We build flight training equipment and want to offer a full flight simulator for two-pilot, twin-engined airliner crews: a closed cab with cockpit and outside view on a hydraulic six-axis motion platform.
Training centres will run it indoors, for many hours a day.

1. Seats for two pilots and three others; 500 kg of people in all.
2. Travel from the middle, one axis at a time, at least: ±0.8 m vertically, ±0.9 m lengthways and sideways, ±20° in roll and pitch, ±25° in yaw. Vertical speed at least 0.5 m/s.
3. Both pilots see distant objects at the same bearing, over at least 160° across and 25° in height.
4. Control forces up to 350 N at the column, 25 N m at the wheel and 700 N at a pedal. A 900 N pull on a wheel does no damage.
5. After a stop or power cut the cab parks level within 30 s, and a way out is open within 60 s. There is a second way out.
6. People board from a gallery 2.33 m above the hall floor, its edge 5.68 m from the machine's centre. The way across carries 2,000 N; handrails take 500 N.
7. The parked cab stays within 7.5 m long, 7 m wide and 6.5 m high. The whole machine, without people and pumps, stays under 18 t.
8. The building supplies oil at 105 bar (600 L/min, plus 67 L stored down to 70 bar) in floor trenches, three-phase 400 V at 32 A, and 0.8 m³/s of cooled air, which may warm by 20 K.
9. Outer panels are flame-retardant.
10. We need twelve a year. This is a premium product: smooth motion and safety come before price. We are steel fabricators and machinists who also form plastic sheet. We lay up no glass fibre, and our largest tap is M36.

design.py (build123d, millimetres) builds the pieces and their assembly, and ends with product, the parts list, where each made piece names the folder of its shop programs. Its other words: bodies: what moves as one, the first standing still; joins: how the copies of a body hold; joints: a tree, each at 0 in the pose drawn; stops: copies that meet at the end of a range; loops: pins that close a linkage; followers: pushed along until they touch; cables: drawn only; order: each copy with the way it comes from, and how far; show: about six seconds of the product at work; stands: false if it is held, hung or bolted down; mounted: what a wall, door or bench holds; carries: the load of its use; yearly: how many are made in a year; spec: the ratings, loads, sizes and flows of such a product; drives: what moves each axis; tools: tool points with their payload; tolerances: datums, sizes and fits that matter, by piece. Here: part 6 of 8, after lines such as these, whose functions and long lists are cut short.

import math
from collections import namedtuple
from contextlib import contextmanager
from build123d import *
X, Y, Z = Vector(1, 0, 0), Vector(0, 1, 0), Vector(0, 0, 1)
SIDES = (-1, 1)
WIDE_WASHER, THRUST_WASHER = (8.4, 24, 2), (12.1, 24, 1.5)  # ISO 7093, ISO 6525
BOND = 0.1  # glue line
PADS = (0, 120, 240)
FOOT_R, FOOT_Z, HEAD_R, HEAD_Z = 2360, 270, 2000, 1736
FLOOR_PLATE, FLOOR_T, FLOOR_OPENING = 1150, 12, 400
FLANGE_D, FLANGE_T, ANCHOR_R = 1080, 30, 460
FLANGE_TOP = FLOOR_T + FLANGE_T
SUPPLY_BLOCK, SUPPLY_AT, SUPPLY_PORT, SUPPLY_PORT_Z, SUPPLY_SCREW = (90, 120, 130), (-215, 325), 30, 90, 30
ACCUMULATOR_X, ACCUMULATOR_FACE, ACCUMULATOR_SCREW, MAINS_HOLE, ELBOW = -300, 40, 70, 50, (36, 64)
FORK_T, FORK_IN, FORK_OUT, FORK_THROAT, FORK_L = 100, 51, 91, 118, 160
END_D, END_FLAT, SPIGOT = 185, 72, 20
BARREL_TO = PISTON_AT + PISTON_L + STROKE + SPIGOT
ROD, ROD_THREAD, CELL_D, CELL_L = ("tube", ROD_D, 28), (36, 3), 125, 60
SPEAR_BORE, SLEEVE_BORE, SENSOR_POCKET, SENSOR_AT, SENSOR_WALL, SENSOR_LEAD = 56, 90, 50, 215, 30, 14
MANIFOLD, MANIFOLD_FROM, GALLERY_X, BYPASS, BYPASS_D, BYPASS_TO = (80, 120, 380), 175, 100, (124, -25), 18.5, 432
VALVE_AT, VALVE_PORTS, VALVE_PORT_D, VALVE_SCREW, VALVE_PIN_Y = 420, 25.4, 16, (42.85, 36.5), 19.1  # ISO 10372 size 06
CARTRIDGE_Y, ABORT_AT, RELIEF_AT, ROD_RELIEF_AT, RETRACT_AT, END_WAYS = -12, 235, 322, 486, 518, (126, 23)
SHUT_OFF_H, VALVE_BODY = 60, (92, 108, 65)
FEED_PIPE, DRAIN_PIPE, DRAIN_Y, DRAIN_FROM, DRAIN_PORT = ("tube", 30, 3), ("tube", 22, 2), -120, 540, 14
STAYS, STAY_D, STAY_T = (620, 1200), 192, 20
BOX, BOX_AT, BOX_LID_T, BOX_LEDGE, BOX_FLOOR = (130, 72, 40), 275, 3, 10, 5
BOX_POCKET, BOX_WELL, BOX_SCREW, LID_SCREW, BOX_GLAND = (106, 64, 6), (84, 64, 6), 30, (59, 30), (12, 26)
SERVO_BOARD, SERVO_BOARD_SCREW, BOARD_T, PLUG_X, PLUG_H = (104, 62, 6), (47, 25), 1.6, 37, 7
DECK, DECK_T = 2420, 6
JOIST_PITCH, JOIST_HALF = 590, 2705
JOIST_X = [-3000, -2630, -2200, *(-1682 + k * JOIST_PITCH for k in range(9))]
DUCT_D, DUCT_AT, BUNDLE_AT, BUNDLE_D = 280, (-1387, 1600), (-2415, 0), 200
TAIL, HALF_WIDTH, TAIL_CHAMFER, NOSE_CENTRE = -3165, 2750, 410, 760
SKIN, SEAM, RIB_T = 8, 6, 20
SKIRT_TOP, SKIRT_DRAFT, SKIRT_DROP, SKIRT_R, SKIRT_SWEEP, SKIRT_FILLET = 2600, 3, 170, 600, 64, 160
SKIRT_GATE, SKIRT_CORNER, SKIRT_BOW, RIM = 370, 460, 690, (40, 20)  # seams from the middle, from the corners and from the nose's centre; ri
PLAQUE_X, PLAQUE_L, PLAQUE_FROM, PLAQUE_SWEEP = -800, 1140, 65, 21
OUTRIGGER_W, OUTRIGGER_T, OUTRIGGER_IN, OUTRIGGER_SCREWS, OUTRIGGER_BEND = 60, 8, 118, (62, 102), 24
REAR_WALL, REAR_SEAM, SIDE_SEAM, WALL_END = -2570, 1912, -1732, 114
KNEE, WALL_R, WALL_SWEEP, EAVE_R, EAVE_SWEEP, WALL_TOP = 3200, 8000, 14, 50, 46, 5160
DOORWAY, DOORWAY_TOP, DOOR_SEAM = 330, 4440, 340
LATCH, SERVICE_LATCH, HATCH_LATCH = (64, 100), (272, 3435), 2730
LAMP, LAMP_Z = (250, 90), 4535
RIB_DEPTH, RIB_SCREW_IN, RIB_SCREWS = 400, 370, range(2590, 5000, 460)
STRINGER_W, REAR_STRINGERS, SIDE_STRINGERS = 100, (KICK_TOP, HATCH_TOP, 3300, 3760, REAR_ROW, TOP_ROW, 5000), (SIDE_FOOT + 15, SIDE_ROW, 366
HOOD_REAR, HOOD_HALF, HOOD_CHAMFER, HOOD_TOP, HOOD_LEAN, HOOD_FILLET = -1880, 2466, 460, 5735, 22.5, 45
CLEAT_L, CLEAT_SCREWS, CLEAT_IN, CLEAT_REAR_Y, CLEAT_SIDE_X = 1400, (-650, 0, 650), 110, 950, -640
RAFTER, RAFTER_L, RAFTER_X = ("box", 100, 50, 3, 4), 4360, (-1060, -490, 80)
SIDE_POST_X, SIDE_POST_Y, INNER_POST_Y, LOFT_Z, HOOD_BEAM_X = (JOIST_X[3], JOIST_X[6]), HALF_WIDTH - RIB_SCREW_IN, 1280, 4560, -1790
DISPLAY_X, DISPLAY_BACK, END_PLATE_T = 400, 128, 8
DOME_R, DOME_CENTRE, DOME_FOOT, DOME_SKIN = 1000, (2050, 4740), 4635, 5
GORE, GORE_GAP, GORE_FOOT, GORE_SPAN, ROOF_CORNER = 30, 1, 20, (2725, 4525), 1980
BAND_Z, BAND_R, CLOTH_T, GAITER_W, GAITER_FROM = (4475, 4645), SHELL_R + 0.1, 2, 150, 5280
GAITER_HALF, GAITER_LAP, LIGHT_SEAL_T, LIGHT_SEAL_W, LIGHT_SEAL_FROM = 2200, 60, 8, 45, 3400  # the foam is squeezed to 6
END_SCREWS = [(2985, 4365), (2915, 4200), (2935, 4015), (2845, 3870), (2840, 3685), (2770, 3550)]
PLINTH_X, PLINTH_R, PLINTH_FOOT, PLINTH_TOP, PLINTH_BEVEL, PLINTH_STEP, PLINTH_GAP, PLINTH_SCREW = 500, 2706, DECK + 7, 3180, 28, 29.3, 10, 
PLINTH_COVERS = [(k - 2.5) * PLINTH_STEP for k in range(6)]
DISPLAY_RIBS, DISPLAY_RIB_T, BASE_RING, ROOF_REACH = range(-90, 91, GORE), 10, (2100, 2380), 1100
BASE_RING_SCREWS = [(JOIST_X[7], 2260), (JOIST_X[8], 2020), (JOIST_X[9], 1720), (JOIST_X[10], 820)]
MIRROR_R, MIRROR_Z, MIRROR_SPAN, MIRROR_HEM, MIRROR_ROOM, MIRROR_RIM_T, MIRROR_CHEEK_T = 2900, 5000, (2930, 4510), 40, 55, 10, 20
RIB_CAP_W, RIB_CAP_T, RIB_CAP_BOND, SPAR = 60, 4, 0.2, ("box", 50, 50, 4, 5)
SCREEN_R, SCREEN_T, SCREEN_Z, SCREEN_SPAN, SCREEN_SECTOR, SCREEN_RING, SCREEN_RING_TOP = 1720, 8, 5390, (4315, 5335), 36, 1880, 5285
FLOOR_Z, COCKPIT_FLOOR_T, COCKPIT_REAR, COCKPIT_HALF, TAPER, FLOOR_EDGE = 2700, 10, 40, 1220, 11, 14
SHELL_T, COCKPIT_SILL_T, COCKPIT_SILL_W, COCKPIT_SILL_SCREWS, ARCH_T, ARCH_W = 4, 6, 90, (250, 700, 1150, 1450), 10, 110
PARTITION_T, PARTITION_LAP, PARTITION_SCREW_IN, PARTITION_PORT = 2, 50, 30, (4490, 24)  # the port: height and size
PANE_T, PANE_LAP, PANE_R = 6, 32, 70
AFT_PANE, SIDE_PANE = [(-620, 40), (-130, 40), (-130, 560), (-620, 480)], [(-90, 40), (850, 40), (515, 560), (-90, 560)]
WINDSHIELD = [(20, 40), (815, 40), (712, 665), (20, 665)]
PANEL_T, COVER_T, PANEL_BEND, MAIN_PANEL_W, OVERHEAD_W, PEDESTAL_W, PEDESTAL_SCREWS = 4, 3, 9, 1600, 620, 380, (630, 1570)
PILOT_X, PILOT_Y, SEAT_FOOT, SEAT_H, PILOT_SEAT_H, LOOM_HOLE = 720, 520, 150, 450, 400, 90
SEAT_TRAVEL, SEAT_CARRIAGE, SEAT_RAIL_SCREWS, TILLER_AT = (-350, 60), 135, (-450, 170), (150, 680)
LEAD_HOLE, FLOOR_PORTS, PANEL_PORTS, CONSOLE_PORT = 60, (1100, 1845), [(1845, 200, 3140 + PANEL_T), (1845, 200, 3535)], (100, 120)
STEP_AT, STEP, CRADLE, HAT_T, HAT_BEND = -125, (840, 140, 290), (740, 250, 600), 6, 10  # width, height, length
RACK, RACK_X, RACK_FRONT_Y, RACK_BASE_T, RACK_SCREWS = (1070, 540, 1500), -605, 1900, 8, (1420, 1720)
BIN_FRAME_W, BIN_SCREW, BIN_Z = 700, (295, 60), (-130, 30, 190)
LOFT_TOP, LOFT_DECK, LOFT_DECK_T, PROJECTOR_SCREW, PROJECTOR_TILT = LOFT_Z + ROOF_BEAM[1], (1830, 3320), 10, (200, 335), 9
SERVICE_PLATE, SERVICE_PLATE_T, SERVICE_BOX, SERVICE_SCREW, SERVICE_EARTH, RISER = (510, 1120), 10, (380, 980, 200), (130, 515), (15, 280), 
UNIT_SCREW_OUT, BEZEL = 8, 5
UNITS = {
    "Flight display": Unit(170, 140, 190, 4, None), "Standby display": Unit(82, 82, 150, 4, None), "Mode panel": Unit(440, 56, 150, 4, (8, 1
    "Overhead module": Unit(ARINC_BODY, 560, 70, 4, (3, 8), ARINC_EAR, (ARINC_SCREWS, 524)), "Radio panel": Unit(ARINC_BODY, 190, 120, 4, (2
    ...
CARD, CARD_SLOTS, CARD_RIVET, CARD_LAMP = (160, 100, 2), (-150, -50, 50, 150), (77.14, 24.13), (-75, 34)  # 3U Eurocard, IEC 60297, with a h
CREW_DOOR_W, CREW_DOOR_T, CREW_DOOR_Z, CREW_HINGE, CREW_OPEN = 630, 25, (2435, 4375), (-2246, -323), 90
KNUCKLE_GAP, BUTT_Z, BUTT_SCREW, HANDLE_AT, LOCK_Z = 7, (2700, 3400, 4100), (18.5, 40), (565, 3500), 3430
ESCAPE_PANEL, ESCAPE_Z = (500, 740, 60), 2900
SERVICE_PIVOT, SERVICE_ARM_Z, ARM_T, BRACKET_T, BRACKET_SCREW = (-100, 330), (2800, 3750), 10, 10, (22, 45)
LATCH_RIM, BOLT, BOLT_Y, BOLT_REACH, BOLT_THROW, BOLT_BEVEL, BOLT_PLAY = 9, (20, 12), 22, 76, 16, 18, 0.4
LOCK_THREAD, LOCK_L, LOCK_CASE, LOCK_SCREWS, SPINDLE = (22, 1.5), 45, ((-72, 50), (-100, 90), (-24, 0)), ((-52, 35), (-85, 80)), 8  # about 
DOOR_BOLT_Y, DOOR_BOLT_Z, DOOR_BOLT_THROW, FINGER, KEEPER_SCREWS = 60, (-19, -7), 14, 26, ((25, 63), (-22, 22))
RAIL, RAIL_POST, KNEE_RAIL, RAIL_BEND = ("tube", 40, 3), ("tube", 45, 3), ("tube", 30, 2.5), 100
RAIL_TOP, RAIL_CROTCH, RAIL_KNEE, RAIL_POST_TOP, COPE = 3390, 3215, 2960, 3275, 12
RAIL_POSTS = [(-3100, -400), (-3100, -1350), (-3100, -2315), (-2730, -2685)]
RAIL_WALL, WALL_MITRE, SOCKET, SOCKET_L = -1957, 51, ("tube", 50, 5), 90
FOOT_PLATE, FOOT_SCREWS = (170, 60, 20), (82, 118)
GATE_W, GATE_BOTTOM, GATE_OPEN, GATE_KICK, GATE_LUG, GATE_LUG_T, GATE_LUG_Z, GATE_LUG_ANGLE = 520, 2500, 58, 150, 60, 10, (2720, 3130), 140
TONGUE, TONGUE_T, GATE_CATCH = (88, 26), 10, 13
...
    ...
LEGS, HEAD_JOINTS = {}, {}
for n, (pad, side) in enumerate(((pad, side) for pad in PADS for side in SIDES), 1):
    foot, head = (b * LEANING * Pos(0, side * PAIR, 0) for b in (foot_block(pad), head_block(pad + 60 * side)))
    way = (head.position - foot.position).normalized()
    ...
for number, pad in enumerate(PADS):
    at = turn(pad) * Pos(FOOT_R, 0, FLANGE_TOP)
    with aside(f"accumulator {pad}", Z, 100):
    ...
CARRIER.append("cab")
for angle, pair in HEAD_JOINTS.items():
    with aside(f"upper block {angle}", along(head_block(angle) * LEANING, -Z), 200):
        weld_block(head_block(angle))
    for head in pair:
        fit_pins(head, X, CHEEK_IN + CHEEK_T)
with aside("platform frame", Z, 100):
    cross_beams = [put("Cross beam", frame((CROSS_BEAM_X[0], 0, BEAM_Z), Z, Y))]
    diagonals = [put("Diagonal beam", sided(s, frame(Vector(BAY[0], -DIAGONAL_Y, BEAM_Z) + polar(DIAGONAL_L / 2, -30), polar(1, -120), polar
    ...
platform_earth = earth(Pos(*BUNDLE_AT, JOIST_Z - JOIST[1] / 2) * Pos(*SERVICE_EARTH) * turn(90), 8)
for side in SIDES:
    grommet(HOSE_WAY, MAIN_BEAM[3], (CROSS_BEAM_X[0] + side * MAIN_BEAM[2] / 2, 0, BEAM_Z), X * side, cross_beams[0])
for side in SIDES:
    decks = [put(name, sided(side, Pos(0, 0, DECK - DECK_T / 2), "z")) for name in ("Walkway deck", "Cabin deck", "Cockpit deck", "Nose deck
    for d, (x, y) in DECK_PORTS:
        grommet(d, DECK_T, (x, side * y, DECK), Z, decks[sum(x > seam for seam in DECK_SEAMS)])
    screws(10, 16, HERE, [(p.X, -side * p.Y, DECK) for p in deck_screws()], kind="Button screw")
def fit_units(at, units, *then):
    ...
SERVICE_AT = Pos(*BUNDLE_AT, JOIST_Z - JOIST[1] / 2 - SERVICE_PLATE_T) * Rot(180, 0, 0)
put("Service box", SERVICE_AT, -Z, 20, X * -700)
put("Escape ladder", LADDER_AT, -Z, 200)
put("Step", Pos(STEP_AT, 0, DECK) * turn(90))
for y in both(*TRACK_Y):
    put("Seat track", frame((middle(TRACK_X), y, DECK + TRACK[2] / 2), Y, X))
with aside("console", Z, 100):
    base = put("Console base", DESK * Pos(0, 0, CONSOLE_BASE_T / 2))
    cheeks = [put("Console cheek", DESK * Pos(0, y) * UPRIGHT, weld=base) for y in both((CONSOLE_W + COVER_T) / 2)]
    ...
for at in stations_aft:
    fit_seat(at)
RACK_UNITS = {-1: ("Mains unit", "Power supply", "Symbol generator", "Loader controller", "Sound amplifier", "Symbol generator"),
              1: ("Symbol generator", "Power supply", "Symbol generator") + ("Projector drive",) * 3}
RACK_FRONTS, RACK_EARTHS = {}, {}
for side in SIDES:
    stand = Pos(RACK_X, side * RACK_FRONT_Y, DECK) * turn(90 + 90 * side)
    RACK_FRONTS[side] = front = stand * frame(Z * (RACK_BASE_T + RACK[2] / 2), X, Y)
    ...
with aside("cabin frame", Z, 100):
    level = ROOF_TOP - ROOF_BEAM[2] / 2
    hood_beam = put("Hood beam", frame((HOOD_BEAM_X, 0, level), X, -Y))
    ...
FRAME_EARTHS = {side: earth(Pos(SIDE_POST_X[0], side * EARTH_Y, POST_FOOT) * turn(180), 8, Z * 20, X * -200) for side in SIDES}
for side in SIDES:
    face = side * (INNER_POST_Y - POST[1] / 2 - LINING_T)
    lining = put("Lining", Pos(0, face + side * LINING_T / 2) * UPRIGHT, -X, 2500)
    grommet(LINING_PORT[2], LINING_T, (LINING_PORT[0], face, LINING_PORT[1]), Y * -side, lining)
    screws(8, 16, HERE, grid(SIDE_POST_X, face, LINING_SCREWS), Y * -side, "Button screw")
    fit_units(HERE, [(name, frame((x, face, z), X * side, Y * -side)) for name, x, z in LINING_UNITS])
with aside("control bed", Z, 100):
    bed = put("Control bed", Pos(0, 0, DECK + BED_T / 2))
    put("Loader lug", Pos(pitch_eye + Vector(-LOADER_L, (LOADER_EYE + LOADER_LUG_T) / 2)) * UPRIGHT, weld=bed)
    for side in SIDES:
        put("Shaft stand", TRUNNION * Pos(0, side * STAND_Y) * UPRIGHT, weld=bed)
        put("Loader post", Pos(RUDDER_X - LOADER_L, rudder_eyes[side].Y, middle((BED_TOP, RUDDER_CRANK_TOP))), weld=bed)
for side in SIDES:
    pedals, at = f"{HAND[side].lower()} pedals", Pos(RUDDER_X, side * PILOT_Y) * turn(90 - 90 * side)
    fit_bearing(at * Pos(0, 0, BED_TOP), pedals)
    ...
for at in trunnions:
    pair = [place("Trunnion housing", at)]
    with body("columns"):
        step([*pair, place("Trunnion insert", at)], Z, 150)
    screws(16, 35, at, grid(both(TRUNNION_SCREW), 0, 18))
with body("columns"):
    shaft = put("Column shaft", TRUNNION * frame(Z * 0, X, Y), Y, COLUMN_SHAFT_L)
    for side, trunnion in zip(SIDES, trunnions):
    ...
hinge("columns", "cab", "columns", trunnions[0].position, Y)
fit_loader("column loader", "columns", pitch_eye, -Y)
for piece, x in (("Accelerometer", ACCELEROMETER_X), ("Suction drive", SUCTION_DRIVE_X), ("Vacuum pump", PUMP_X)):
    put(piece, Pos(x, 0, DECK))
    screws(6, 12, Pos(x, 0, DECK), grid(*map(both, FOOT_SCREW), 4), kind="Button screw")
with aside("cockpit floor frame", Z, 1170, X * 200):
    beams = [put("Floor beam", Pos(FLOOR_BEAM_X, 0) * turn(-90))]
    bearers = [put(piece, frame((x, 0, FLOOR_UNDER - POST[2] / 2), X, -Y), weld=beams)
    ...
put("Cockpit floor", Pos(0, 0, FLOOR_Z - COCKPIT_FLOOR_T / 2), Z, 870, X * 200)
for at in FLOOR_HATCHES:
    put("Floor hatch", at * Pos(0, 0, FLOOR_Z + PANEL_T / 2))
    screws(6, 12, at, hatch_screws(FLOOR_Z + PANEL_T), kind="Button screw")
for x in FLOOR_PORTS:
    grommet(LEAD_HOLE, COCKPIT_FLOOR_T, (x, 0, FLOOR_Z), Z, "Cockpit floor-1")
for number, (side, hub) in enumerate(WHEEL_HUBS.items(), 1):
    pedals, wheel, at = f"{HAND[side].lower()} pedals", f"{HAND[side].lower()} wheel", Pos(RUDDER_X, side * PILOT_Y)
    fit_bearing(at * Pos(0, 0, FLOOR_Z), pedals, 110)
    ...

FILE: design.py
with aside("pedestal", Z, 100):
    pedestal = put("Pedestal", HERE)
    for side in SIDES:
        put("Pedestal cheek", Pos(0, side * (PEDESTAL_W + COVER_T) / 2) * UPRIGHT, Y * side, weld=pedestal)
    fit_units(HERE, PEDESTAL_UNITS[::-1])
screws(8, 16, HERE, pedestal_screws(FLOOR_Z + PANEL_T), kind="Button screw")
for side in SIDES:
    seat, at = f"{HAND[side].lower()} seat", Pos(PILOT_X, side * PILOT_Y, FLOOR_Z)
    pair = [place("Seat base", at)]
    with body(seat):
        pair.append(place("Pilot seat", at))
    step(pair, Z, 100)
    for end, x in zip(SIDES, SEAT_RAIL_SCREWS):
        screws(8, 20, at, grid(x, both(SEAT_FOOT), 12), then=[X * end * 120])
    JOINTS.append({"name": seat, "type": "slide", "on": "cab", "moves": seat, "at": at.position + Z * 30, "axis": X, "range": SEAT_TRAVEL, "holds_by": pair})
    STOPS += [{"joint": seat, "at": end, "between": pair} for end in SEAT_TRAVEL]

# The shell is TIG welded, glazed and fitted out on a bench
with aside("cockpit shell", Z, 20, X * 2000):
    sill_copy = put("Cockpit sill", Pos(0, 0, FLOOR_Z + COCKPIT_SILL_T / 2))
    arch = put("Cockpit arch", frame((COCKPIT_REAR - ARCH_T / 2, 0, 0), Y, X), weld=sill_copy)
    nose = put("Cockpit nose", NOSE_FACETS[0][0], X, weld=sill_copy)
    main_panel, _ = (put(piece, HERE, -X, weld=nose) for piece in ("Main panel", "Glareshield"))
    for piece, (at, _) in zip(("Windshield frame", "Front brow"), NOSE_FACETS[1:]):
        nose = put(piece, at, along(at, Z), weld=nose)
    roof = put("Cockpit roof", ROOF_FACET[0], weld=[nose, arch])
    put("Overhead panel", HERE, -Z, weld=roof)
    for side in SIDES:
        below = sill_copy
        for piece, (at, _), fronts in zip(("Cockpit side", "Side window frame", "Side brow"), SIDE_FACETS, (["Cockpit nose-1"], ["Windshield frame-1"], [nose, roof])):
            below = put(piece, sided(side, at, "z"), along(sided(side, at, "z"), Z * -side), weld=[below, arch, *fronts])
    for x, y, z in PANEL_PORTS[::-1]:
        grommet(LEAD_HOLE, PANEL_T, (x, y, z - PANEL_T), -Z, main_panel)
    TILLERS = [("Tiller unit", sided(side, SIDE_FACETS[0][0] * frame((*TILLER_AT, -SHELL_T / 2), -X, -Z), "x")) for side in SIDES]
    fit_units(HERE, [*MAIN_UNITS, STANDBY_UNIT, GEAR_UNIT, *GLARESHIELD_UNITS, *OVERHEAD_UNITS])
    fit_units(HERE, TILLERS, Z * -200, X * -1400)
    for side in SIDES:
        for piece, pane, sheet in (("Aft pane", AFT_PANE, SIDE_FACETS[1]), ("Side pane", SIDE_PANE, SIDE_FACETS[1]), ("Windshield", WINDSHIELD, NOSE_FACETS[1])):
            at = sided(side, sheet[0] * Pos(0, 0, (SHELL_T + PANE_T) / 2), "z")
            put(piece, at, along(at, Z * -side))
            screws(4, 10, at, pane_screws(pane, -side * PANE_T / 2), Z * -side, "Button screw")
for side in SIDES:
    screws(8, 16, HERE, [p for p in cockpit_sill_screws(FLOOR_Z + COCKPIT_SILL_T) if p.Y * side > 0], kind="Button screw", then=[Z * 900, Vector(0, -side * 300, 400)])
PARTITION_X = COCKPIT_REAR - ARCH_T - PARTITION_T
for side in SIDES:
    half = put("Partition", frame(X * (PARTITION_X + PARTITION_T / 2), Y * side, X * side), -X, 50, Z * -120, Y * -side * 25, X * -1980, Y * side * 2000)
    screws(6, 12, frame(X * PARTITION_X, Y, X), partition_screws(side, 0), -Z, "Button screw")
grommet(PARTITION_PORT[1], PARTITION_T, (PARTITION_X, 0, PARTITION_PORT[0]), -X, half)

BIN_STANDS = {side: Pos(RACK_X, side * RACK_FRONT_Y, DECK + RACK[2] + 2 * RACK_BASE_T) * turn(90 * side) for side in SIDES}
for side, stand in BIN_STANDS.items():
    put("Bin frame", stand, Z, 20, Y * side * 800)
    screws(8, 16, stand, grid(-BIN_SCREW[1], both(BIN_SCREW[0]), BIN_FRAME.wall), kind="Button screw")
    for at in (stand * seat for _, seat in BINS):
        put("Card bin", at, Y * side, 180)
        step([place("Interface card", at * frame((x, 0, BEZEL - 0.2 - CARD[0] / 2), -Z, X)) for x in CARD_SLOTS], Y * side, 170)
        put("Bin cover", at * Pos(0, 0, BEZEL + COVER_T / 2), Y * side)
        screws(6, 16, at, unit_screws("Card bin", BEZEL + COVER_T))

# Projectors
put("Projector deck", Pos(0, 0, LOFT_TOP + LOFT_DECK_T / 2), X, 1900)
screws(8, 20, HERE, loft_screws(LOFT_TOP + LOFT_DECK_T), kind="Button screw")
grommet(LOFT_HOLE_D, LOFT_DECK_T, (*LOFT_HOLE, LOFT_TOP + LOFT_DECK_T), Z, "Projector deck-1")
loft_earth = earth(Pos(*LOFT_EARTH, LOFT_TOP + LOFT_DECK_T) * turn(180))
fit_units(HERE, [("Smoke detector", frame((SMOKE_X, 0, LOFT_TOP), X, -Z))], Z * -200)
for at in projector_places():
    put("Projector cradle", at * turn(90))
    screws(8, 16, at * turn(90), hat_screws(CRADLE, HAT_T), kind="Button screw")
for at in projector_places():
    put("Projector", at * Pos(0, 0, CRADLE[1]))
    screws(10, 30, at, grid(*map(both, PROJECTOR_SCREW), CRADLE[1] + 15))
    for x in both(PROJECTOR_SCREW[0]):
        nuts(10, at, grid(x, both(PROJECTOR_SCREW[1]), CRADLE[1] - HAT_T), -Z, along(at, X * x))

# Display: a welded aluminium frame takes mirror, screen and shells, and is lifted on as one. The rims are set from a trammel at the mirror's centre and welded airtight;
# the gores are bedded in elastic polyurethane on the rib caps, 29 wide a side, and sealed with it to the rims. The bed is 2 thick, and drawn thinner
CENTRE = Pos(DISPLAY_X, 0, 0)


def across_display(side, x):
    """Stands a plate across the back of the display, its x outward."""
    return sided(side, Pos(x, 0, 0) * turn(-90) * UPRIGHT, "z")


with aside("display", Z, 3400):
    rings = [put("Base ring", CENTRE * Pos(0, 0, DECK + DISPLAY_RIB_T / 2))]
    rings.append(put("Base ring", sided(1, CENTRE * Pos(0, 0, DECK + DISPLAY_RIB_T / 2), "z"), weld=rings))
    ribs, rims = [put("Display rib", CENTRE * turn(DISPLAY_RIBS[0]) * UPRIGHT, weld=rings[0])], []
    for a in DISPLAY_RIBS[:-1]:
        rims += [put(name, CENTRE * Pos(0, 0, z) * turn(a), polar(1, a + 90), 100, weld=[ribs[-1], *rims[-2:][k:k + 1]])
                 for k, (name, z) in enumerate(zip(("Lower mirror rim" if a else "Suction rim", "Upper mirror rim"), RIM_Z))]
        ribs.append(put("Display rib", CENTRE * turn(a + GORE) * UPRIGHT, polar(1, a + GORE + 90), weld=[rings[a >= 0], *rims[-2:]]))
    cheeks = [put("Mirror cheek", across_display(side, DISPLAY_X - MIRROR_CHEEK_T / 2), -X, weld=[rib, *ends]) for side, rib, ends in zip(SIDES, (ribs[0], ribs[-1]), (rims[:2], rims[-2:]))]
    shell_caps, dome_caps = ([put(piece, CENTRE * turn(a), polar(1, a, rise), weld=rib) for a, rib in zip(DISPLAY_RIBS, ribs)] for piece, rise in (("Shell rib cap", -0.4), ("Dome rib cap", 1)))
    end_ribs = [put("End rib", across_display(side, DISPLAY_BACK + DISPLAY_RIB_T / 2), weld=ring) for side, ring in zip(SIDES, rings)]
    level = DOME_TOP - DOME_SKIN - BOND - SPAR[1] / 2
    spars = [put("Dome spar", frame((x, 0, level), Z, Y), weld=tips) for x, tips in ((DISPLAY_X, [ribs[0], ribs[-1]]), (DISPLAY_BACK + SPAR[2] / 2, end_ribs))]
    spars.append(put("Dome ridge", CENTRE * frame((middle((SPAR[1] / 2, ROOF_REACH)), 0, level), Z, X), weld=[spars[0], ribs[3]]))
    screen_ring = put("Screen ring", CENTRE * Pos(0, 0, SCREEN_RING_TOP - DISPLAY_RIB_T / 2), -Z, weld=ribs)
    for piece, port in (("Depth sensor", DEPTH_PORT), ("Vacuum breaker", BREAKER_PORT), ("Bleed filter", BLEED_PORT)):
        put(piece, CENTRE * Pos(port + Z * RIM_Z[0]), -Z, 45, X * 400)
    domes, tables = [], [gore_seam(run, *stand)[0].location for run, _, *stand in (SHELL_GORE, DOME_GORE, SCREEN_GORE)]
    for k, a in enumerate(DISPLAY_RIBS[:-1]):
        bay = CENTRE * turn(a + GORE / 2)
        put("Shell gore", bay * tables[0], along(bay, X), 300, glue=shell_caps[k:k + 2])
        domes.append(put("Dome gore", bay * tables[1], along(bay * tables[1], Z), 300, glue=dome_caps[k:k + 2]))
    put("Mirror film", CENTRE, -X, 3300, glue=rims + cheeks)
    for a in range(-90, 90, SCREEN_SECTOR):
        bay = CENTRE * turn(a + SCREEN_SECTOR / 2)
        put("Screen gore", bay * tables[2], along(bay, Y - X), 100, X * -2000, glue=screen_ring)
    for side, end_rib, end, half in zip(SIDES, end_ribs, (0, -1), (ribs[:4], ribs[3:])):
        tail = sided(side, CENTRE * Pos(-DISPLAY_TAIL / 2, 0, 0) * turn(-90))
        put("Shell tail", tail, Y * side, glue=[shell_caps[end], end_rib])
        put("Dome tail", tail, Y * side + Z, glue=[dome_caps[end], end_rib])
        put("Dome roof", sided(side, CENTRE * Pos(0, 0, DOME_TOP - DOME_SKIN / 2), "z"), glue=[end_rib, *half, *spars])  # the adhesive fills the butt seams of roof and gores too
        face = across_display(side, DISPLAY_BACK - END_PLATE_T / 2)
        lower = put("Lower end plate", face, -X)
        screws(8, 16, HERE, [(DISPLAY_BACK - END_PLATE_T, side * y, z) for y, z in END_SCREWS], -X, "Button screw")  # drawn lightly, to 1.5 N m
        upper = put("Upper end plate", face, -X, glue=end_rib)
        face = across_display(side, DISPLAY_BACK - END_PLATE_T - CLOTH_T / 2)
        put("Band end", face, -X, glue=[lower, upper])  # band and gaiter peel off their self-adhesive hook-and-loop tape
        put("Gaiter", face, -X, glue=upper)
        put("Light seal", across_display(side, DISPLAY_BACK - END_PLATE_T - LIGHT_SEAL_T / 2), -X, glue=[lower, upper])
        put("Side band", sided(side, CENTRE * frame(Z * middle(BAND_Z), X, Y)), X + Y * side * 2, glue=domes[end])
    put("Nose band", CENTRE * frame(Z * middle(BAND_Z), X, Y), X, glue=domes[2:4])
screws(10, 30, HERE, [(x, s * y, DECK + DISPLAY_RIB_T) for x, y in BASE_RING_SCREWS for s in SIDES])

# Outriggers, and the dark covers under the display, which are unscrewed from below the deck to reach the blower
OUTRIGGERS = {}
for side in SIDES:
    for segment, places in outrigger_places().items():
        for at in (sided(side, p) for p in places):
            OUTRIGGERS.setdefault((segment, side), []).append(put("Outrigger", at, along(at, X), 150))
            screws(8, 16, at, grid([-x for x in OUTRIGGER_SCREWS], 0, DECK), kind="Button screw")

for at, foot, cover, points in [*((sided(s, END_COVER_AT), "End cover foot", "Plinth end cover", END_FOOT_SCREWS) for s in SIDES),
                                *((Pos(PLINTH_X, 0) * turn(a), "Plinth foot", "Plinth cover", PLINTH_FOOT_SCREWS) for a in PLINTH_COVERS)]:
    step([place("Plinth spacer", at * Pos(p + Z * (DECK + SPACER_L / 2))) for p in points], Z, 20)
    foot = put(foot, at * Pos(0, 0, DECK + SPACER_L + RIB_T / 2), Z, 20)
    screws(6, 40, at, [p + Z * (DECK - DECK_T) for p in points], -Z)
    for seat in [at * turn(a) for a in both(PLINTH_STEP / 4)] if cover == "Plinth cover" else [at]:
        put(cover, seat, along(seat, X), glue=foot)

# Roof: the hood is bonded to its rafters and cleats on the bench. Twelve screws, reached from the aisles, free it, and the projectors are then craned out
for side in SIDES:
    for piece in ("Rear ledge", "Side ledge"):
        put(piece, sided(side, Pos(0, 0, WALL_TOP - SKIN / 2), "z"))
with aside("hood", Z, 700):
    rafters = [put("Hood rafter", frame((x, 0, HOOD_TOP - SKIN - BOND - RAFTER[1] / 2), Z, Y)) for x in RAFTER_X[:1]]
    hoods = [put(f"{HAND[side]} hood", HERE, Z, 700, glue=rafters) for side in SIDES]
    JOINS.append([*hoods, "glue"])
    for x in RAFTER_X[1:]:
        put("Hood rafter", frame((x, 0, HOOD_TOP - SKIN - BOND - RAFTER[1] / 2), Z, Y), -Z, 600, glue=hoods)
    for side, hood in zip(SIDES, hoods):
        for at in CLEAT_PLACES:
            put("Hood cleat", sided(side, at), -Z, glue=hood)
for at in (sided(side, p) for side in SIDES for p in CLEAT_PLACES):
    screws(8, 20, at, grid(-CLEAT_IN, CLEAT_SCREWS, CLEAT.wall), then=[along(at, X * -120), Z * -250, along(at, X * 900)])
for number, (side, hood) in enumerate(zip(SIDES, hoods), 1):
    put("Roof gaiter", Pos(0, side * GAITER_HALF / 2), glue=[hood, f"Dome roof-{number}"])  # it peels off its self-adhesive hook-and-loop tape


def rib_screws(length, at, points, way, kind="Screw"):
    """Drawn to 5 N m only, which the plastic bears under a wide washer."""
    step([place("Wide washer", at * Plane(p, z_dir=way).location) for p in points], along(at, way), 10)
    screws(8, length, at, [p + way * WIDE_WASHER[2] for p in points], way, kind)


def fit_stringers(piece, wall, heights, ribs):
    return [put(piece, wall * wall_place(z) * frame(Z * -(SKIN + BOND + STRINGER_W / 2), X, Y), along(wall, X), 150, glue=ribs) for z in heights]


REAR = Pos(REAR_WALL, 0) * turn(180)
RIBS = {}
for side in SIDES:
    for key, piece, y, way in (("door", "Door rib", DOORWAY + RIB_T / 2, -1), ("rear", "Rear rib", REAR_SEAM - RIB_T / 2, 1), ("rear corner", "Rear rib", REAR_SEAM + RIB_T / 2, 1)):
        RIBS[key, side] = put(piece, Pos(0, side * y) * REAR * UPRIGHT, -X)
    rib_screws(30, HERE, grid(JOIST_X[2], side * DOORWAY, RIB_SCREWS), Y * -side, "Button screw")
    rib_screws(50, HERE, grid(JOIST_X[2], side * (REAR_SEAM + RIB_T), RIB_SCREWS), Y * side)
    for key, x in (("side", SIDE_SEAM + RIB_T / 2), ("side corner", SIDE_SEAM - RIB_T / 2), ("front", SIDE_POST_X[1] - 30 - RIB_T / 2)):
        RIBS[key, side] = put("Side rib", Pos(x, side * HALF_WIDTH) * turn(90 * side) * UPRIGHT, Y * side)
    rib_screws(50, HERE, grid(SIDE_SEAM - RIB_T, side * SIDE_POST_Y, RIB_SCREWS), -X)
    rib_screws(30, HERE, grid(SIDE_POST_X[1] - 30 - RIB_T, side * SIDE_POST_Y, RIB_SCREWS), -X, "Button screw")
    for z in SERVICE_ARM_Z:
        at = sided(side, Pos(SERVICE_AXIS + Z * z))
        put("Hinge bracket", at, -X)
        rib_screws(50, at, grid(BRACKET_REACH + 2 * RIB_T, both(BRACKET_SCREW[0]), -BRACKET_SCREW[1]), X)

reveals = [RIBS["door", side] for side in SIDES]
put("Soffit", Pos(REAR_WALL + RIB_DEPTH - SOFFIT_L / 2, 0, DOORWAY_TOP + RIB_T / 2 + 8), -X, 400, glue=reveals)
put("Transom", frame((CREW_HINGE[0] + 16, 0, (DOORWAY_TOP + CREW_DOOR_Z[1] + SEAM) / 2 + 8), Z, X), -X, 400, glue=reveals)
for side in SIDES:
    corner, door = sided(side, CORNER_AT), f"{HAND[side].lower()} service door"
    with body(door):
        arms = [put(name, sided(side, CORNER_AT * Pos(0, 0, z + ARM_T / 2), "z"), Z, 20) for name, z in zip(("Lower door arm", "Upper door arm"), SERVICE_ARM_Z)]
    step([place("Thrust washer", sided(side, Pos(SERVICE_AXIS + Z * (z + ARM_T)))) for z in SERVICE_ARM_Z], Z, 5, Y * side * 400)
    screws(12, 12, sided(side, Pos(SERVICE_AXIS)), grid(0, 0, [z + 12 for z in SERVICE_ARM_Z]), kind="Shoulder screw", then=[Y * side * 400])
    nuts(10, sided(side, Pos(SERVICE_AXIS)), grid(0, 0, [z - BRACKET_T for z in SERVICE_ARM_Z]), -Z, Y * side * 400, kind="Lock nut")
    out, bolt, seat = along(corner, X), f"{HAND[side].lower()} latch", corner * Pos(0, side * SERVICE_LATCH[0]) * wall_place(SERVICE_LATCH[1])
    with body(door), aside(door, out, 200):
        leaf = put(f"{HAND[side]} service door", corner, glue=arms)
        latch = [place("Slam latch", seat)]
        with body(bolt):
            latch.append(place("Latch bolt", seat * Pos(0, BOLT_Y) * turn(90 - 90 * side)))
        step(latch, along(seat, -Z), 150)
        JOINS.append([latch[0], leaf, "glue"])
    corner_panel, _ = (put(piece, corner, out, 300, glue=[RIBS["rear corner", side], RIBS["side corner", side]]) for piece in (f"{HAND[side]} corner panel", "Corner top panel"))
    keeper = put("Latch keeper", sided(side, CORNER_AT * Pos(0, 0, SERVICE_LATCH[1] + BOLT_Y), "z"), -out, 60, X * 420, Y * -side * 1000, X * -900, glue=corner_panel)
    hinge(door, "cab", door, sided(side, Pos(SERVICE_AXIS)).position + Z * SERVICE_ARM_Z[0], Z * side, range=[0, 79.5], after={bolt: BOLT_THROW}, holds_by=[latch[1], keeper])
    JOINTS.append({"name": bolt, "type": "slide", "on": door, "moves": bolt, "at": on(seat, [(0, BOLT_Y, middle(BOLT_Z))])[0], "axis": along(seat, X * -side),
                   "range": [0, BOLT_THROW], "holds_by": latch})  # the spring inside the latch keeps it shot
    STOPS += [{"joint": door, "at": 0, "between": [arms[0], corner_panel]}, *({"joint": bolt, "at": end, "between": latch} for end in (0, BOLT_THROW))]
    at, ribs = Pos(0, side * (DOORWAY + REAR_W / 2)) * REAR, [RIBS["door", side], RIBS["rear", side]]
    stringers = fit_stringers("Rear stringer", Pos(0, side * middle(REAR_BAY)) * REAR, REAR_STRINGERS, ribs)
    _, hatch, _ = (put(piece, at, Z * 0.2 - X, glue=ribs + stringers[a:b]) for piece, a, b in (("Kick panel", 0, 1), ("Hatch panel", 0, 2), ("Rear panel", 1, 5)))
    put("Paddle latch", at * wall_place(HATCH_LATCH) * turn(90), -X, 30, glue=hatch)
    for piece, behind_it in zip(("Door head panel", "Wide top panel") if side < 0 else ("Upper panel", "Top panel"), (stringers[4:6], stringers[5:])):
        put(piece, Pos(0, (side * REAR_SEAM + DOOR_SEAM) / 2) * REAR, -X, glue=ribs + behind_it + [RIBS["door", 1]] * (side < 0))
    ribs = [RIBS["side", side], RIBS["front", side]]
    stringers = fit_stringers("Side stringer", Pos(middle(SIDE_BAY), side * HALF_WIDTH) * turn(90 * side), SIDE_STRINGERS, ribs)
    for piece, a, b in (("Low side panel", 0, 2), ("Side panel", 1, 5), ("Side top panel", 4, 6)):
        put(piece, Pos(WALL_END - SIDE_W / 2, side * HALF_WIDTH) * turn(90 * side), Y * side, glue=ribs + stringers[a:b])
put("Door lamp", REAR * wall_place(LAMP_Z), along(REAR * wall_place(LAMP_Z), Z), 50, glue="Door head panel-1")

# Crew door
jamb = Pos(*CREW_HINGE)
swung = jamb * turn(CREW_OPEN)
leaf = swung * frame(Z * 0, -Y, -X)
lock, outward, escape = leaf * LOCK_AT, along(leaf, Z), leaf * Pos(DOOR_MIDDLE, ESCAPE_Z, DOOR_FACE - CREW_DOOR_T / 2)
with aside("crew door", Y, 60):
    with body("crew door"):
        door = put("Crew door", leaf)
        put("Escape panel", escape, outward, 40, snap=put("Escape gasket", escape, -outward, 40, snap=door))
        latch = [place("Door lock", lock)]
        for carrier, piece in (("door bolt", "Door bolt"), ("door lever", "Inner lever")):
            with body(carrier):
                latch.append(place(piece, lock))
        step(latch, -outward, 70)
        screws(4, 45, lock, grid(*LOCK_SCREWS, LOCK_CASE[2][0]), -Z, "Wood screw")
        put("Lock cylinder", leaf * Pos(-HANDLE_AT[0], LOCK_Z, DOOR_FACE), outward, LOCK_L + 2)
        rose = lock * Pos(0, 0, CREW_DOOR_T)
        put("Lever rose", rose, outward, 40)
        screws(4, 25, rose, around(ROSE_SCREW_R, (45, 225), 6), kind="Wood screw")
    with body("door lever"):
        put("Lever handle", rose, outward, 40)
        screws(6, 8, rose, [(0, -SPINDLE / 2 - 8, 20)], -Y, "Set screw")
    for z in BUTT_Z:
        fixed = place("Hinge frame leaf", jamb * Pos(0, 0, z))
        with body("crew door"):
            step([fixed, place("Hinge door leaf", swung * Pos(0, 0, z))], along(swung, -Y), 20)
            screws(4, 25, swung, grid(BUTT_SCREW[0], KNUCKLE_GAP - 2.5, [z + k for k in both(BUTT_SCREW[1])]), -Y, "Wood screw")
screws(4.2, 19, jamb, grid(BUTT_SCREW[0], 2.5 - KNUCKLE_GAP, [z + k for z in BUTT_Z for k in both(BUTT_SCREW[1])]), Y, "Tapping screw", [Y * 300, X * -700])
KEEPER_AT = frame((CREW_HINGE[0], DOORWAY, HANDLE_AT[1] + DOOR_BOLT_Y), X, -Y)
keeper = put("Door keeper", KEEPER_AT, -Y)
screws(4.2, 25, KEEPER_AT, grid(*KEEPER_SCREWS, 8), kind="Tapping screw", then=[Y * -100])
hinge("crew door", "cab", "crew door", jamb.position + Z * BUTT_Z[1], Z, range=[-CREW_OPEN, 2], after={"door lever": LEVER_TURN}, holds_by="hand")  # free while open; shut, its bolt holds it
hinge("door lever", "crew door", "door lever", on(lock, [Z * middle(DOOR_BOLT_Z)])[0], -outward, range=[0, LEVER_TURN], holds_by=latch[::2])  # the lock's spring lifts it
JOINTS.append({"name": "door bolt", "type": "slide", "on": "crew door", "moves": "door bolt", "at": on(lock, [(0, DOOR_BOLT_Y, middle(DOOR_BOLT_Z))])[0], "axis": along(lock, X), "range": [0, DOOR_BOLT_THROW]})
FOLLOWERS = [{"joint": "door bolt", "between": latch[1:], "toward": -1}]
STOPS += [{"joint": "crew door", "at": -CREW_OPEN, "between": [latch[0], keeper]}, *({"joint": "door lever", "at": end, "between": latch[::2]} for end in (0, LEVER_TURN))]


# Rails, TIG welded
def bay_frame(side, number):
    start = Vector(RAIL_POSTS[number])
    return sided(side, frame(start, Vector(RAIL_POSTS[number + 1]) - start if number < len(BAYS) else X, Z))


for side in SIDES:
    with aside(f"{HAND[side].lower()} rail", -X, 400):
        posts = [put("Gate hoop", bay_frame(side, 0))]
        for number, (knee, top) in enumerate((("First knee rail", None), ("Rear knee rail", "Rear hoop"), ("Corner knee rail", "Corner hoop"))):
            bay = bay_frame(side, number)
            ahead = along(bay, X)
            rails = [put(knee, bay * frame((BAYS[number] / 2, 0, RAIL_KNEE), Y, X), ahead, 30, weld=posts[-1]), put(top, bay, ahead, 30, weld=posts[-1]) if top else posts[0]]
            posts.append(put("Rail post", bay * Pos(BAYS[number], 0, middle((RAIL_FOOT, RAIL_POST_TOP))), ahead, 30, weld=rails))
        start = Pos(*RAIL_POSTS[-1])
        put("Wall knee rail", sided(side, start * frame(((RIB_BAY + COPE) / 2, 0, RAIL_KNEE), -Y, X)), X, 30, weld=posts[-1])
        top = put("Wall rail", bay_frame(side, 3), X, 30, weld=posts[-1])
        put("Rail socket", sided(side, start * frame((WALL_BAY - SOCKET_L / 2, 0, RAIL_TOP), -Y, X)), X, 400, weld=top)
        for (x, y), post in zip(RAIL_POSTS, posts):
            put("Rail foot", Pos(x, -side * y, DECK + FOOT_PLATE[2] / 2), -Z, weld=post)
        if side < 0:
            for z in GATE_LUG_Z:
                put("Post lug", Pos(GATE_PIVOT + Z * (z - GATE_LUG_T / 2)) * turn(GATE_LUG_ANGLE + 180), polar(1, GATE_LUG_ANGLE), weld=posts[0])
        else:
            STRIKER_AT = Pos(RAIL_POSTS[0][0], -RAIL_POSTS[0][1], RAIL_KNEE)
            put("Gate striker", STRIKER_AT * Pos(0, 0, -GATE_LUG_T / 2), -Y, weld=posts[0])
        for (x, y), post in list(zip(RAIL_POSTS, posts))[1:]:
            tube_plug(RAIL_POST, (x, -side * y, RAIL_POST_TOP), Z, post)
    screws(10, 40, HERE, [(p.X, -side * p.Y, RAIL_FOOT) for p in rail_foot_screws()], kind="Button screw")
latch = [place("Gate lock", STRIKER_AT)]
with body("gate bolt"):
    latch.append(place("Gate bolt", STRIKER_AT * GATE_BOLT_AT))
step(latch, Z, 100)
JOINTS.append({"name": "gate bolt", "type": "slide", "on": "cab", "moves": "gate bolt", "at": on(STRIKER_AT * GATE_BOLT_AT, [Z * middle(BOLT_Z)])[0], "axis": Y,
               "range": [0, BOLT_THROW], "holds_by": latch})  # the spring inside the lock keeps it shot
STOPS += [{"joint": "gate bolt", "at": end, "between": latch} for end in (0, BOLT_THROW)]
screws(5, 40, STRIKER_AT, [p + Z * 30 for p in GATE_CATCH_SCREWS])

NOSE = Pos(NOSE_CENTRE, 0)
put("Gate skirt", Pos(TAIL, 0) * turn(180), -X, glue=OUTRIGGERS["gate", -1] + OUTRIGGERS["gate", 1])
stem = put("Stem skirt", NOSE, X, glue=OUTRIGGERS["stem", -1] + OUTRIGGERS["stem", 1])
for side in SIDES:
    flank = lambda x: Pos(x, side * HALF_WIDTH) * turn(90 * side)
    segments = {segment: put(piece, at, way, 200, glue=OUTRIGGERS[segment, side]) for segment, piece, at, way in (
        ("rear", "Rear skirt", Pos(TAIL, side * (SKIRT_GATE + REAR_SKIRT_Y) / 2) * turn(180), -X),
        ("corner", "Corner skirt", Pos(CORNER_SKIRT_X, side * REAR_SKIRT_Y) * turn(135 - 45 * side), Y * side - X),
        ("short", "Short skirt", flank((CORNER_SKIRT_X + SIDE_SEAM) / 2), Y * side),
        ("long", "Long skirt", flank((SIDE_SEAM + WALL_END) / 2), Y * side),
        ("shoulder", f"{HAND[side]} shoulder skirt", NOSE, Y * side),
        ("bow", "Bow skirt", NOSE * turn(45 + 45 * side), X + Y * side))}
    put("Plaque", flank(PLAQUE_X), Y * side, glue=segments["long"])
    for piece, under in (("Walkway rim", ("rear", "corner", "short")), ("Side rim", ("long", "shoulder")), ("Nose rim", ("bow",))):
        put(piece, sided(side, Pos(0, 0, SKIRT_TOP + BOND + RIM[1] / 2), "z"), Z, 15, glue=[segments[s] for s in under])

# Drawbridge, its frames and the mast of the cable bundle: all anchored to the gallery
CARRIER.append("ground")


def anchor(spots, way, plate_t):
    """Studs in the concrete at spots, and their nuts on a plate."""
    names = [place("Gallery anchor", Plane(p, z_dir=way).location) for p in spots]
    step(names, way, ANCHOR_L)
    nuts(16, Pos(way * plate_t), spots, way, way * 20)
    MOUNTED.extend(names)


feet = [sided(side, Pos(GALLERY_FOOT_AT[0], -GALLERY_FOOT_AT[1], GALLERY_Z + GALLERY_T / 2) * Rot(180, 0, 0), "z") for side in SIDES]
lower_clevis = frame((RAM_FOOT[0] - CLEVIS_PIN, 0, RAM_FOOT[1]), -Y, Z)
POWER_UNIT_AT = frame((HANGER_X - 20, (TIE_TUBE[2] + POWER_PLATE[0]) / 2, POWER_UNIT_Z), Y, X)
with aside("gallery frame", Z, 100):
    tie = put("Gallery tie", frame((HANGER_X, 0, TIE_Z), X, Y))
    hanger = put("Ram hanger", Pos(HANGER_X, 0, middle(HANGER_Z)), -Z, weld=tie)
    put("Ram clevis", lower_clevis, X, weld=hanger)
    put("Power unit plate", POWER_UNIT_AT * Pos(0, 0, -POWER_PLATE_T / 2), Y, weld=hanger)
    for side, foot_at in zip(SIDES, feet):
        axle = frame((BRIDGE_HINGE[0], side * (GALLERY_POST[1] - 30), BRIDGE_HINGE[1]), X, Y * side)
        gusset = put("Hinge gusset", Pos(axle.position - Y * side * GALLERY_T / 2) * UPRIGHT, Y * side, weld=tie)
        MOUNTED.append(foot := put("Gallery foot", foot_at, Y * side, weld=gusset))
        post = put("Gallery post", Pos(GALLERY_POST[0], side * GALLERY_POST[1], middle((GALLERY_Z + GALLERY_T, GALLERY_POST_TOP))), Y * side, weld=[foot, gusset])
        stub = frame((GALLERY_POST[0] + 30 + STUB_RAIL_L / 2, side * GALLERY_POST[1], STUB_RAIL_Z), Y, X)
        tube_plug(RAIL, stub.position + X * STUB_RAIL_L / 2, X, put("Stub rail", stub, X, weld=post))
        put("Hinge bush", axle * Pos(0, 0, -GALLERY_T), Y * side, 20, press=gusset)
for foot_at in feet:
    anchor([Vector(p.X, p.Y, GALLERY_Z) for p in on(foot_at, grid(GALLERY_ANCHORS, ANCHOR_Y))], Z, GALLERY_T)
put("Bridge power unit", POWER_UNIT_AT, X)
screws(10, 16, POWER_UNIT_AT, grid(*map(both, POWER_UNIT_SCREW), 6), kind="Button screw", then=[X * 400, Y * 1500])

upper_clevis = frame((RAM_HEAD[0], 0, RAM_HEAD[1] + CLEVIS_PIN), -Y, X)
with body("bridge"):
    with aside("bridge", Z, 1300):
        girders = [put("Right girder", Pos(middle(BRIDGE_X), -BRIDGE_HALF) * turn(-90))]
        tubes = [put("Bridge tube", frame((x, 0, DECK - BRIDGE_DECK_T - BRIDGE_TUBE[2] / 2), X, Y), Y, weld=girders) for x in BRIDGE_TUBES]
        bar = put("Hinge bar", frame((BRIDGE_HINGE[0], 0, BRIDGE_HINGE[1]), X, Y), Y, weld=girders)
        tread = put("Bridge deck", Pos(0, 0, DECK - BRIDGE_DECK_T / 2), Z, 50, weld=tubes)
        girders.append(put("Left girder", Pos(middle(BRIDGE_X), BRIDGE_HALF) * turn(90), Y, 200, weld=[*tubes, bar]))
        put("Ram clevis", upper_clevis, -Z, weld=tubes[0])
        for side, girder in zip(SIDES, girders):
            y = side * BRIDGE_RAIL_Y
            for x in BRIDGE_POSTS:
                put("Post block", frame((x, y - side * 2, middle((DECK, GIRDER_TOP - GIRDER_T))), Y, Z), Y * -side, 100, Z * 200, weld=[tread, girder])
            first, *rest = (frame((middle(span), y, BRIDGE_KNEE_Z), Y, X) for span in KNEE_SPANS)
            posts, knees = [], []
            for x, piece, at in zip(BRIDGE_POSTS, ("Middle bridge knee", "Front bridge knee"), rest):
                posts.append(put("Bridge post", Pos(x, y, GIRDER_TOP) * Rot(0, -BRIDGE_POST_LEAN, 0) * Pos(0, 0, BRIDGE_POST_L / 2), X, 30, Z * 100, weld=[girder, *knees]))
                knees.append(put(piece, at, X, 30, Z * 500, weld=posts[-1]))
            knees[0] = put("Rear bridge knee", first, -X, 130, Z * 500, weld=posts[0])
            for x in BRIDGE_POSTS:
                put("Post strap", frame((x + BRIDGE_POST[1] / 2 + 6 + POST_STRAP_L / 2, y - side * 2, GIRDER_TOP + POST_STRAP[2] / 2), Y, X), Z, 20, Y * side * 100, weld=girder)
            plug_ends(BRIDGE_RAIL, Pos(0, y), put("Bridge rail", Pos(0, y), weld=posts))
            for end, x, tube in zip(SIDES, (KNEE_SPANS[0][0], KNEE_SPANS[-1][1]), knees):
                tube_plug(BRIDGE_KNEE, (x, y, BRIDGE_KNEE_Z), X * end, tube)
    for side in SIDES:
        screws(20, 16, HERE, [(BRIDGE_HINGE[0], side * (HINGE_BAR_L / 2 + 16), BRIDGE_HINGE[1])], Y * side, "Shoulder screw")
ram_way = Vector(RAM_HEAD[0] - RAM_FOOT[0], 0, RAM_HEAD[1] - RAM_FOOT[1]).normalized()
RAM_AT = frame((RAM_FOOT[0], 0, RAM_FOOT[1]), Y.cross(ram_way), ram_way)
with body("ram barrel"):
    ram = [place("Ram barrel", RAM_AT)]
with body("ram rod"):
    ram.append(place("Ram rod", RAM_AT))
step(ram, X - Z * 0.5, 200)

for carrier, clevis in (("ground", lower_clevis), ("bridge", upper_clevis)):
    with body(carrier):
        screws(20, 60, clevis, [(CLEVIS[3] - CLEVIS[1] / 2 + 60, CLEVIS_PIN, 0)], X, "Shoulder screw")
        nuts(16, clevis, [(-CLEVIS[1] / 2, CLEVIS_PIN, 0)], -X, kind="Lock nut")
hinge("bridge", "ground", "bridge", (BRIDGE_HINGE[0], 0, BRIDGE_HINGE[1]), -Y)
hinge("ram foot", "ground", "ram barrel", RAM_AT.position, Y)
JOINTS.append({"name": "bridge ram", "type": "slide", "on": "ram barrel", "moves": "ram rod", "at": RAM_AT.position + ram_way * (RAM_L - 120), "axis": ram_way,
               "range": [0, RAM_STROKE], "after": {"gate": -GATE_OPEN}})
LOOPS.append({"between": ["ram rod", "bridge"], "at": (RAM_HEAD[0], 0, RAM_HEAD[1]), "axis": Y})
STOPS += [{"joint": "bridge ram", "at": at, "between": ram} for at in (0, RAM_STROKE)]
DRIVES.append({"joint": "bridge ram", "by": ram, "rated": 13700, "peak": 20600, "speed": 30, "brake": True})  # 70 and 105 bar on 19.6 cm2; the brake is its holding valve

with aside("mast", X, 100):
    foot_at = frame((GALLERY_EDGE + MAST_FOOT_T / 2, MAST_Y, GALLERY_Z - MAST_FOOT[1] / 2), Y, X)
    MOUNTED.append(foot := put("Mast foot", foot_at))
    mast = put("Mast", Pos(GALLERY_EDGE + MAST_FOOT_T + MAST[1] / 2, MAST_Y, middle((GALLERY_Z - MAST_FOOT[1], MAST_TOP))), X, weld=foot)
    SADDLE_Y = MAST_Y + MAST[2] / 2 + SADDLE_CHEEK_T + SADDLE_W / 2
    cheek = put("Saddle cheek", Pos(SADDLE_AT[0], SADDLE_Y - (SADDLE_W + SADDLE_CHEEK_T) / 2, SADDLE_AT[1]) * UPRIGHT, Y, weld=mast)
    saddle = put("Saddle", Pos(SADDLE_AT[0], SADDLE_Y, SADDLE_AT[1]), Y, weld=cheek)
    put("Saddle cheek", Pos(SADDLE_AT[0], SADDLE_Y + (SADDLE_W + SADDLE_CHEEK_T) / 2, SADDLE_AT[1]) * UPRIGHT, Y, weld=saddle)
anchor(on(foot_at, mast_anchors(-MAST_FOOT_T / 2)), X, MAST_FOOT_T)

# The gate opens over the bridge, and is hung last
CARRIER.append("cab")
gate = Pos(GATE_PIVOT) * turn(90 + GATE_OPEN)
step([place("Thrust washer", gate * Pos(0, 0, z)) for z in GATE_LUG_Z], along(gate, X), 60)
with body("gate"), aside("gate", along(gate, X), 60):
    hoop_copy = put("Gate frame", gate * Pos(GATE_LUG, 0))
    put("Gate knee rail", gate * frame((GATE_LUG + GATE_W / 2, 0, RAIL_KNEE), Y, X), -Z, 500, weld=hoop_copy)
    put("Kick plate", gate * Pos(GATE_LUG + GATE_W / 2, 0, GATE_BOTTOM + GATE_KICK / 2) * UPRIGHT, -Z, 200, weld=hoop_copy)
    for z in GATE_LUG_Z:
        put("Gate lug", gate * Pos(0, 0, z + THRUST_WASHER[2] + GATE_LUG_T / 2), along(gate, -X), weld=hoop_copy)
    tongue = put("Gate tongue", gate * Pos(GATE_LUG + GATE_W, -(RAIL[1] + TONGUE_T) / 2, RAIL_KNEE + 15) * UPRIGHT, along(gate, -Y), weld=hoop_copy)
    plug_ends(GATE_FRAME, gate * Pos(GATE_LUG, 0), hoop_copy)
screws(12, 12, gate, grid(0, 0, [z + 12 for z in GATE_LUG_Z]), kind="Shoulder screw")
nuts(10, gate, grid(0, 0, [z - GATE_LUG_T for z in GATE_LUG_Z]), -Z, kind="Lock nut")
hinge("gate", "cab", "gate", GATE_PIVOT + Z * GATE_LUG_Z[0], Z, range=[-GATE_OPEN, 35], after={"gate bolt": BOLT_THROW}, holds_by="hand")  # free while open; shut, its bolt holds it
STOPS.append({"joint": "gate", "at": -GATE_OPEN, "between": [tongue, "Gate lock-1"]})

# ---------------------------------------------------------------- hoses and cables
def loom(d, *points, carrier="cab", finish="black rubber", hanging=False):
    """Straight from corner to corner, or hanging smoothly through them; a name among the points changes the body that carries it."""
    stops = []
    for point in points:
        if isinstance(point, str):
            carrier = point
        else:
            stops.append((carrier, Vector(point)))
    spans, through = [b - a for (_, a), (_, b) in zip(stops, stops[1:])], []
    for (name, p), before, after in zip(stops, spans[:1] + spans, spans + spans[-1:]):
        u, v, bend = before.normalized(), after.normalized(), min(4 * d, 0.45 * before.length, 0.45 * after.length)
        through += [(name, HERE, p, u + v)] if hanging or before is after else [(name, HERE, p - u * bend, u), (name, HERE, p + v * bend, v)]
    cable(d, *through, finish=finish)


def back_of(name, at):
    return on(at, [Z * -UNITS[name].depth])[0]


def link(name, at, next_name, next_at):
    behind_both = Z * -(max(UNITS[name].depth, UNITS[next_name].depth) + 30)
    loom(6, back_of(name, at), *on(at, [behind_both]), *on(next_at, [behind_both]), back_of(next_name, next_at))


def from_rack(side, unit, lane, number=0):
    """Out of the back of a rack unit, by its name, and down behind the rack."""
    bay = [at for name, at in zip(RACK_UNITS[side], RACK_BAYS) if name == unit][number]
    start = back_of(unit, RACK_FRONTS[side] * bay * Pos(lane * 22 - 150, 0))
    return [start, start - Y * side * 50, Vector(start.X, side * (LOOM_Y - 20), start.Z - 90)]


def overhead(side, lane):
    """From above a rack to the lining's rear end, where looms cross the cabin under the loft."""
    return [(x, side * (LOOM_Y - 10), z + 12 * lane) for x, z in ((-900, 3880), (-1560, 3880), (-1780, 4380))]


def from_right(unit, lane, side):
    """From a unit in the right rack to behind the lining of either side."""
    start = from_rack(-1, unit, lane)
    return start if side < 0 else [*start[:2], *overhead(-1, lane), *overhead(1, lane)[::-1]]


def forward(side, lane):
    """Along the deck behind the lining, under the bulkhead and in through the cockpit's floor beam."""
    x, z = FLOOR_BEAM_X - JOIST_PITCH + 10 * (lane - 3), LOOM_Z + 10
    return [(-20, side * LOOM_Y, DECK + 90 + 9 * lane), (180, side * LOOM_Y, DECK + 90 + 9 * lane), (x, side * 1100, z), (x, side * 680, z)]


def from_plug(barrel, leg, x, end):
    """From a plug on the servo board out through its gland."""
    plug = (barrel, leg, (x, MANIFOLD[1] / 2 + BOX_LEDGE + BOARD_T + PLUG_H, BOX_AT + end * PLUG_X), Y + Z * end)
    return [plug, *((barrel, leg, (x, MANIFOLD[1] / 2 + BOX_GLAND[1], BOX_AT + end * z), Z * end) for z in (BOX_POCKET[0] / 2, BOX[0] / 2 + 22))]


for n, (pad, side, leg, top) in LEGS.items():
    barrel, rod, box_x = f"barrel {n}", f"rod {n}", END_FLAT + MANIFOLD[0] / 2
    low, high = ([from_plug(barrel, leg, box_x + k, end) for k in both(BOX_GLAND[0])] for end in SIDES)
    for port in SIDES:  # the upper elbow's hose passes round the inner side of the barrel
        above = [(barrel, leg, (-60, port * 185, 720), Vector(-1, 0, 0.2)), (barrel, leg, (-190, 0, 720), Vector(0, side, -0.3))] * (port != side)
        cable(36, (barrel, leg, (box_x, port * (MANIFOLD[1] / 2 + ELBOW[0]), VALVE_AT + ELBOW[1]), Z), *above,
              ("ground", pad, (-520 + 130 * port * side, side * (930 + 110 * port * side), 330), Vector(-0.6, 0, -1)),
              ("ground", pad, (-640 + 45 * port * side, side * 600, 70), Vector(0, -side, 0)),
              ("ground", pad, (SUPPLY_AT[0] - SUPPLY_BLOCK[0] / 2 - 40, side * SUPPLY_AT[1] + port * SUPPLY_PORT, FLANGE_TOP + SUPPLY_PORT_Z), X))
    hole = polar(ANCHOR_R, side * 170, FLOOR_T)
    cable(20, (barrel, leg, (0, DRAIN_Y, DRAIN_FROM), -Z), (barrel, leg, (-130, DRAIN_Y - 10, 380), -X), ("ground", pad, hole + Vector(-8, 0, 0) + Y * side * 50 + Z * 200, -Z),
          ("ground", pad, hole - X * 7, -Z))
    cable(6, *low[1], (barrel, leg, (0, 135, 130), -X), ("ground", pad, hole + Vector(20, side * 70, 200), -Z), ("ground", pad, hole + X * 10, -Z))
    cable(6, *low[0], (barrel, leg, (50, 135, 155), Vector(-1, 0.3, 0)), *((barrel, leg, (0, y, FORK_L + SENSOR_LEAD), -Y) for y in (END_R + 22, 8)), (barrel, leg, (0, 0, SENSOR_AT - 28), Z))
    socket, abort_plug = Vector(END_FLAT + MANIFOLD[0] + SHUT_OFF_H + 92, 54, VALVE_AT), Vector(189, CARTRIDGE_Y - 48, ABORT_AT)
    cable(6, *high[1], (barrel, leg, (220, 105, 385), X), (barrel, leg, socket, -Y))
    cable(6, (barrel, leg, socket - Z * 7, Y), (barrel, leg, (300, 20, 340), -Y), (barrel, leg, (240, -85, 270), -X), (barrel, leg, abort_plug, Y))
    cable(6, (barrel, leg, abort_plug + Z * 7, -Y), (barrel, leg, (185, -135, 340), Z), (barrel, leg, (END_FLAT + MANIFOLD[0] + SHUT_OFF_H / 2, -110, VALVE_AT), Y))
    cable(6, (barrel, leg, socket + Z * 7, Y), (barrel, leg, (250, 105, middle((VALVE_AT, RETRACT_AT))), Z - X), (barrel, leg, (189, 48 - CARTRIDGE_Y, RETRACT_AT), -Y))
    cable(6, *high[0], (barrel, leg, (40, 104, 450), Z), (barrel, leg, (0, 104, STAYS[1]), Z), (barrel, leg, (0, 104, BARREL_TO + 60), Z),
          (rod, leg, (0, 125, LEG_L - FORK_L - 70), Z), (rod, top, (0, CELL_D / 2 + 14, FORK_L + 22), -Y))  # coiled over its last length

for pad in PADS:
    for main in oil_mains(0):
        loom(36, *on(turn(pad) * Pos(FOOT_R, 0), [main, main + Z * (FLANGE_TOP + SUPPLY_PORT_Z - ELBOW[1])]), carrier="ground")

# The bundle, with the green line and three hoses, hangs from the left end of the service box, beside the escape ladder's way. It runs over the saddle and down behind the mast
UNDER, DOWN_X = SERVICE_AT.position.Z - SERVICE_BOX[2], GALLERY_EDGE + BUNDLE_D + 20
for d, finish, (x, y), lane, sag in (
        (BUNDLE_D, "black rubber", (-2480, 385), 0, [(-2580, 400, 1650), (-2790, 460, 1040), (-3090, 510, 480), (-3440, 530, 170), (-3870, 560, 130), (-4220, 760, 240), (-4710, 1300, 670), (-4950, 1950, 1420)]),
        (36, "#1f6a52 plastic", (-2570, 260), -75, [(-2670, 280, 1650), (-2920, 340, 1030), (-3300, 380, 550), (-3800, 400, 370), (-4240, 600, 430), (-4680, 1160, 820), (-4970, 1850, 1470)]),
        *((22, "black rubber", (-2400 + 40 * k, 240), 50 + 24 * k, [(-2420 + 30 * k, 260, 1400), (-2560 + 70 * k, 320, 730 - 30 * k), (-3060 + 50 * k, 370, 190 - 30 * k), (-3700, 400 - 24 * k, 40),
                                                                      (-4290, 660 - 24 * k, 130 - 20 * k), (-4780, 1300, 590 - 24 * k), (-4990, 2050, 1350 - 24 * k)]) for k in range(3))):
    over = [Vector(SADDLE_AT[0] + p.X, SADDLE_Y + lane, SADDLE_AT[1] + p.Y) for p in around(SADDLE_R + d / 2 + 6, range(0, SADDLE_WRAP + 1, 30))]
    loom(d, (x, y, UNDER), sag[0], "ground", *sag[1:], over[0] + Vector(15, 0, -200), *over, *grid(DOWN_X - d / 2, SADDLE_Y + lane, (GALLERY_Z + 120, GALLERY_Z - 300, 0)), finish=finish, hanging=True)
loom(DUCT_D, (-55, -2824, 0), (-45, -2812, 110), (206, -2548, 190), (552, -1901, 150), (660, -1230, 150), (-377, -474, 150), (-1500, 180, 150), (-1480, 620, 420), "cab",
     (-1000, 900, 1150), (DUCT_AT[0], DUCT_AT[1] - 60, 1900), (*DUCT_AT, DECK - 150), (*DUCT_AT, DECK + 55), carrier="ground", finish="#17171a fabric", hanging=True)

# On board
# Each loom is tied to the frame every 300 mm and where it leaves a rack; the ties are left out
AIR_DUCT = "#8e9290 fabric"
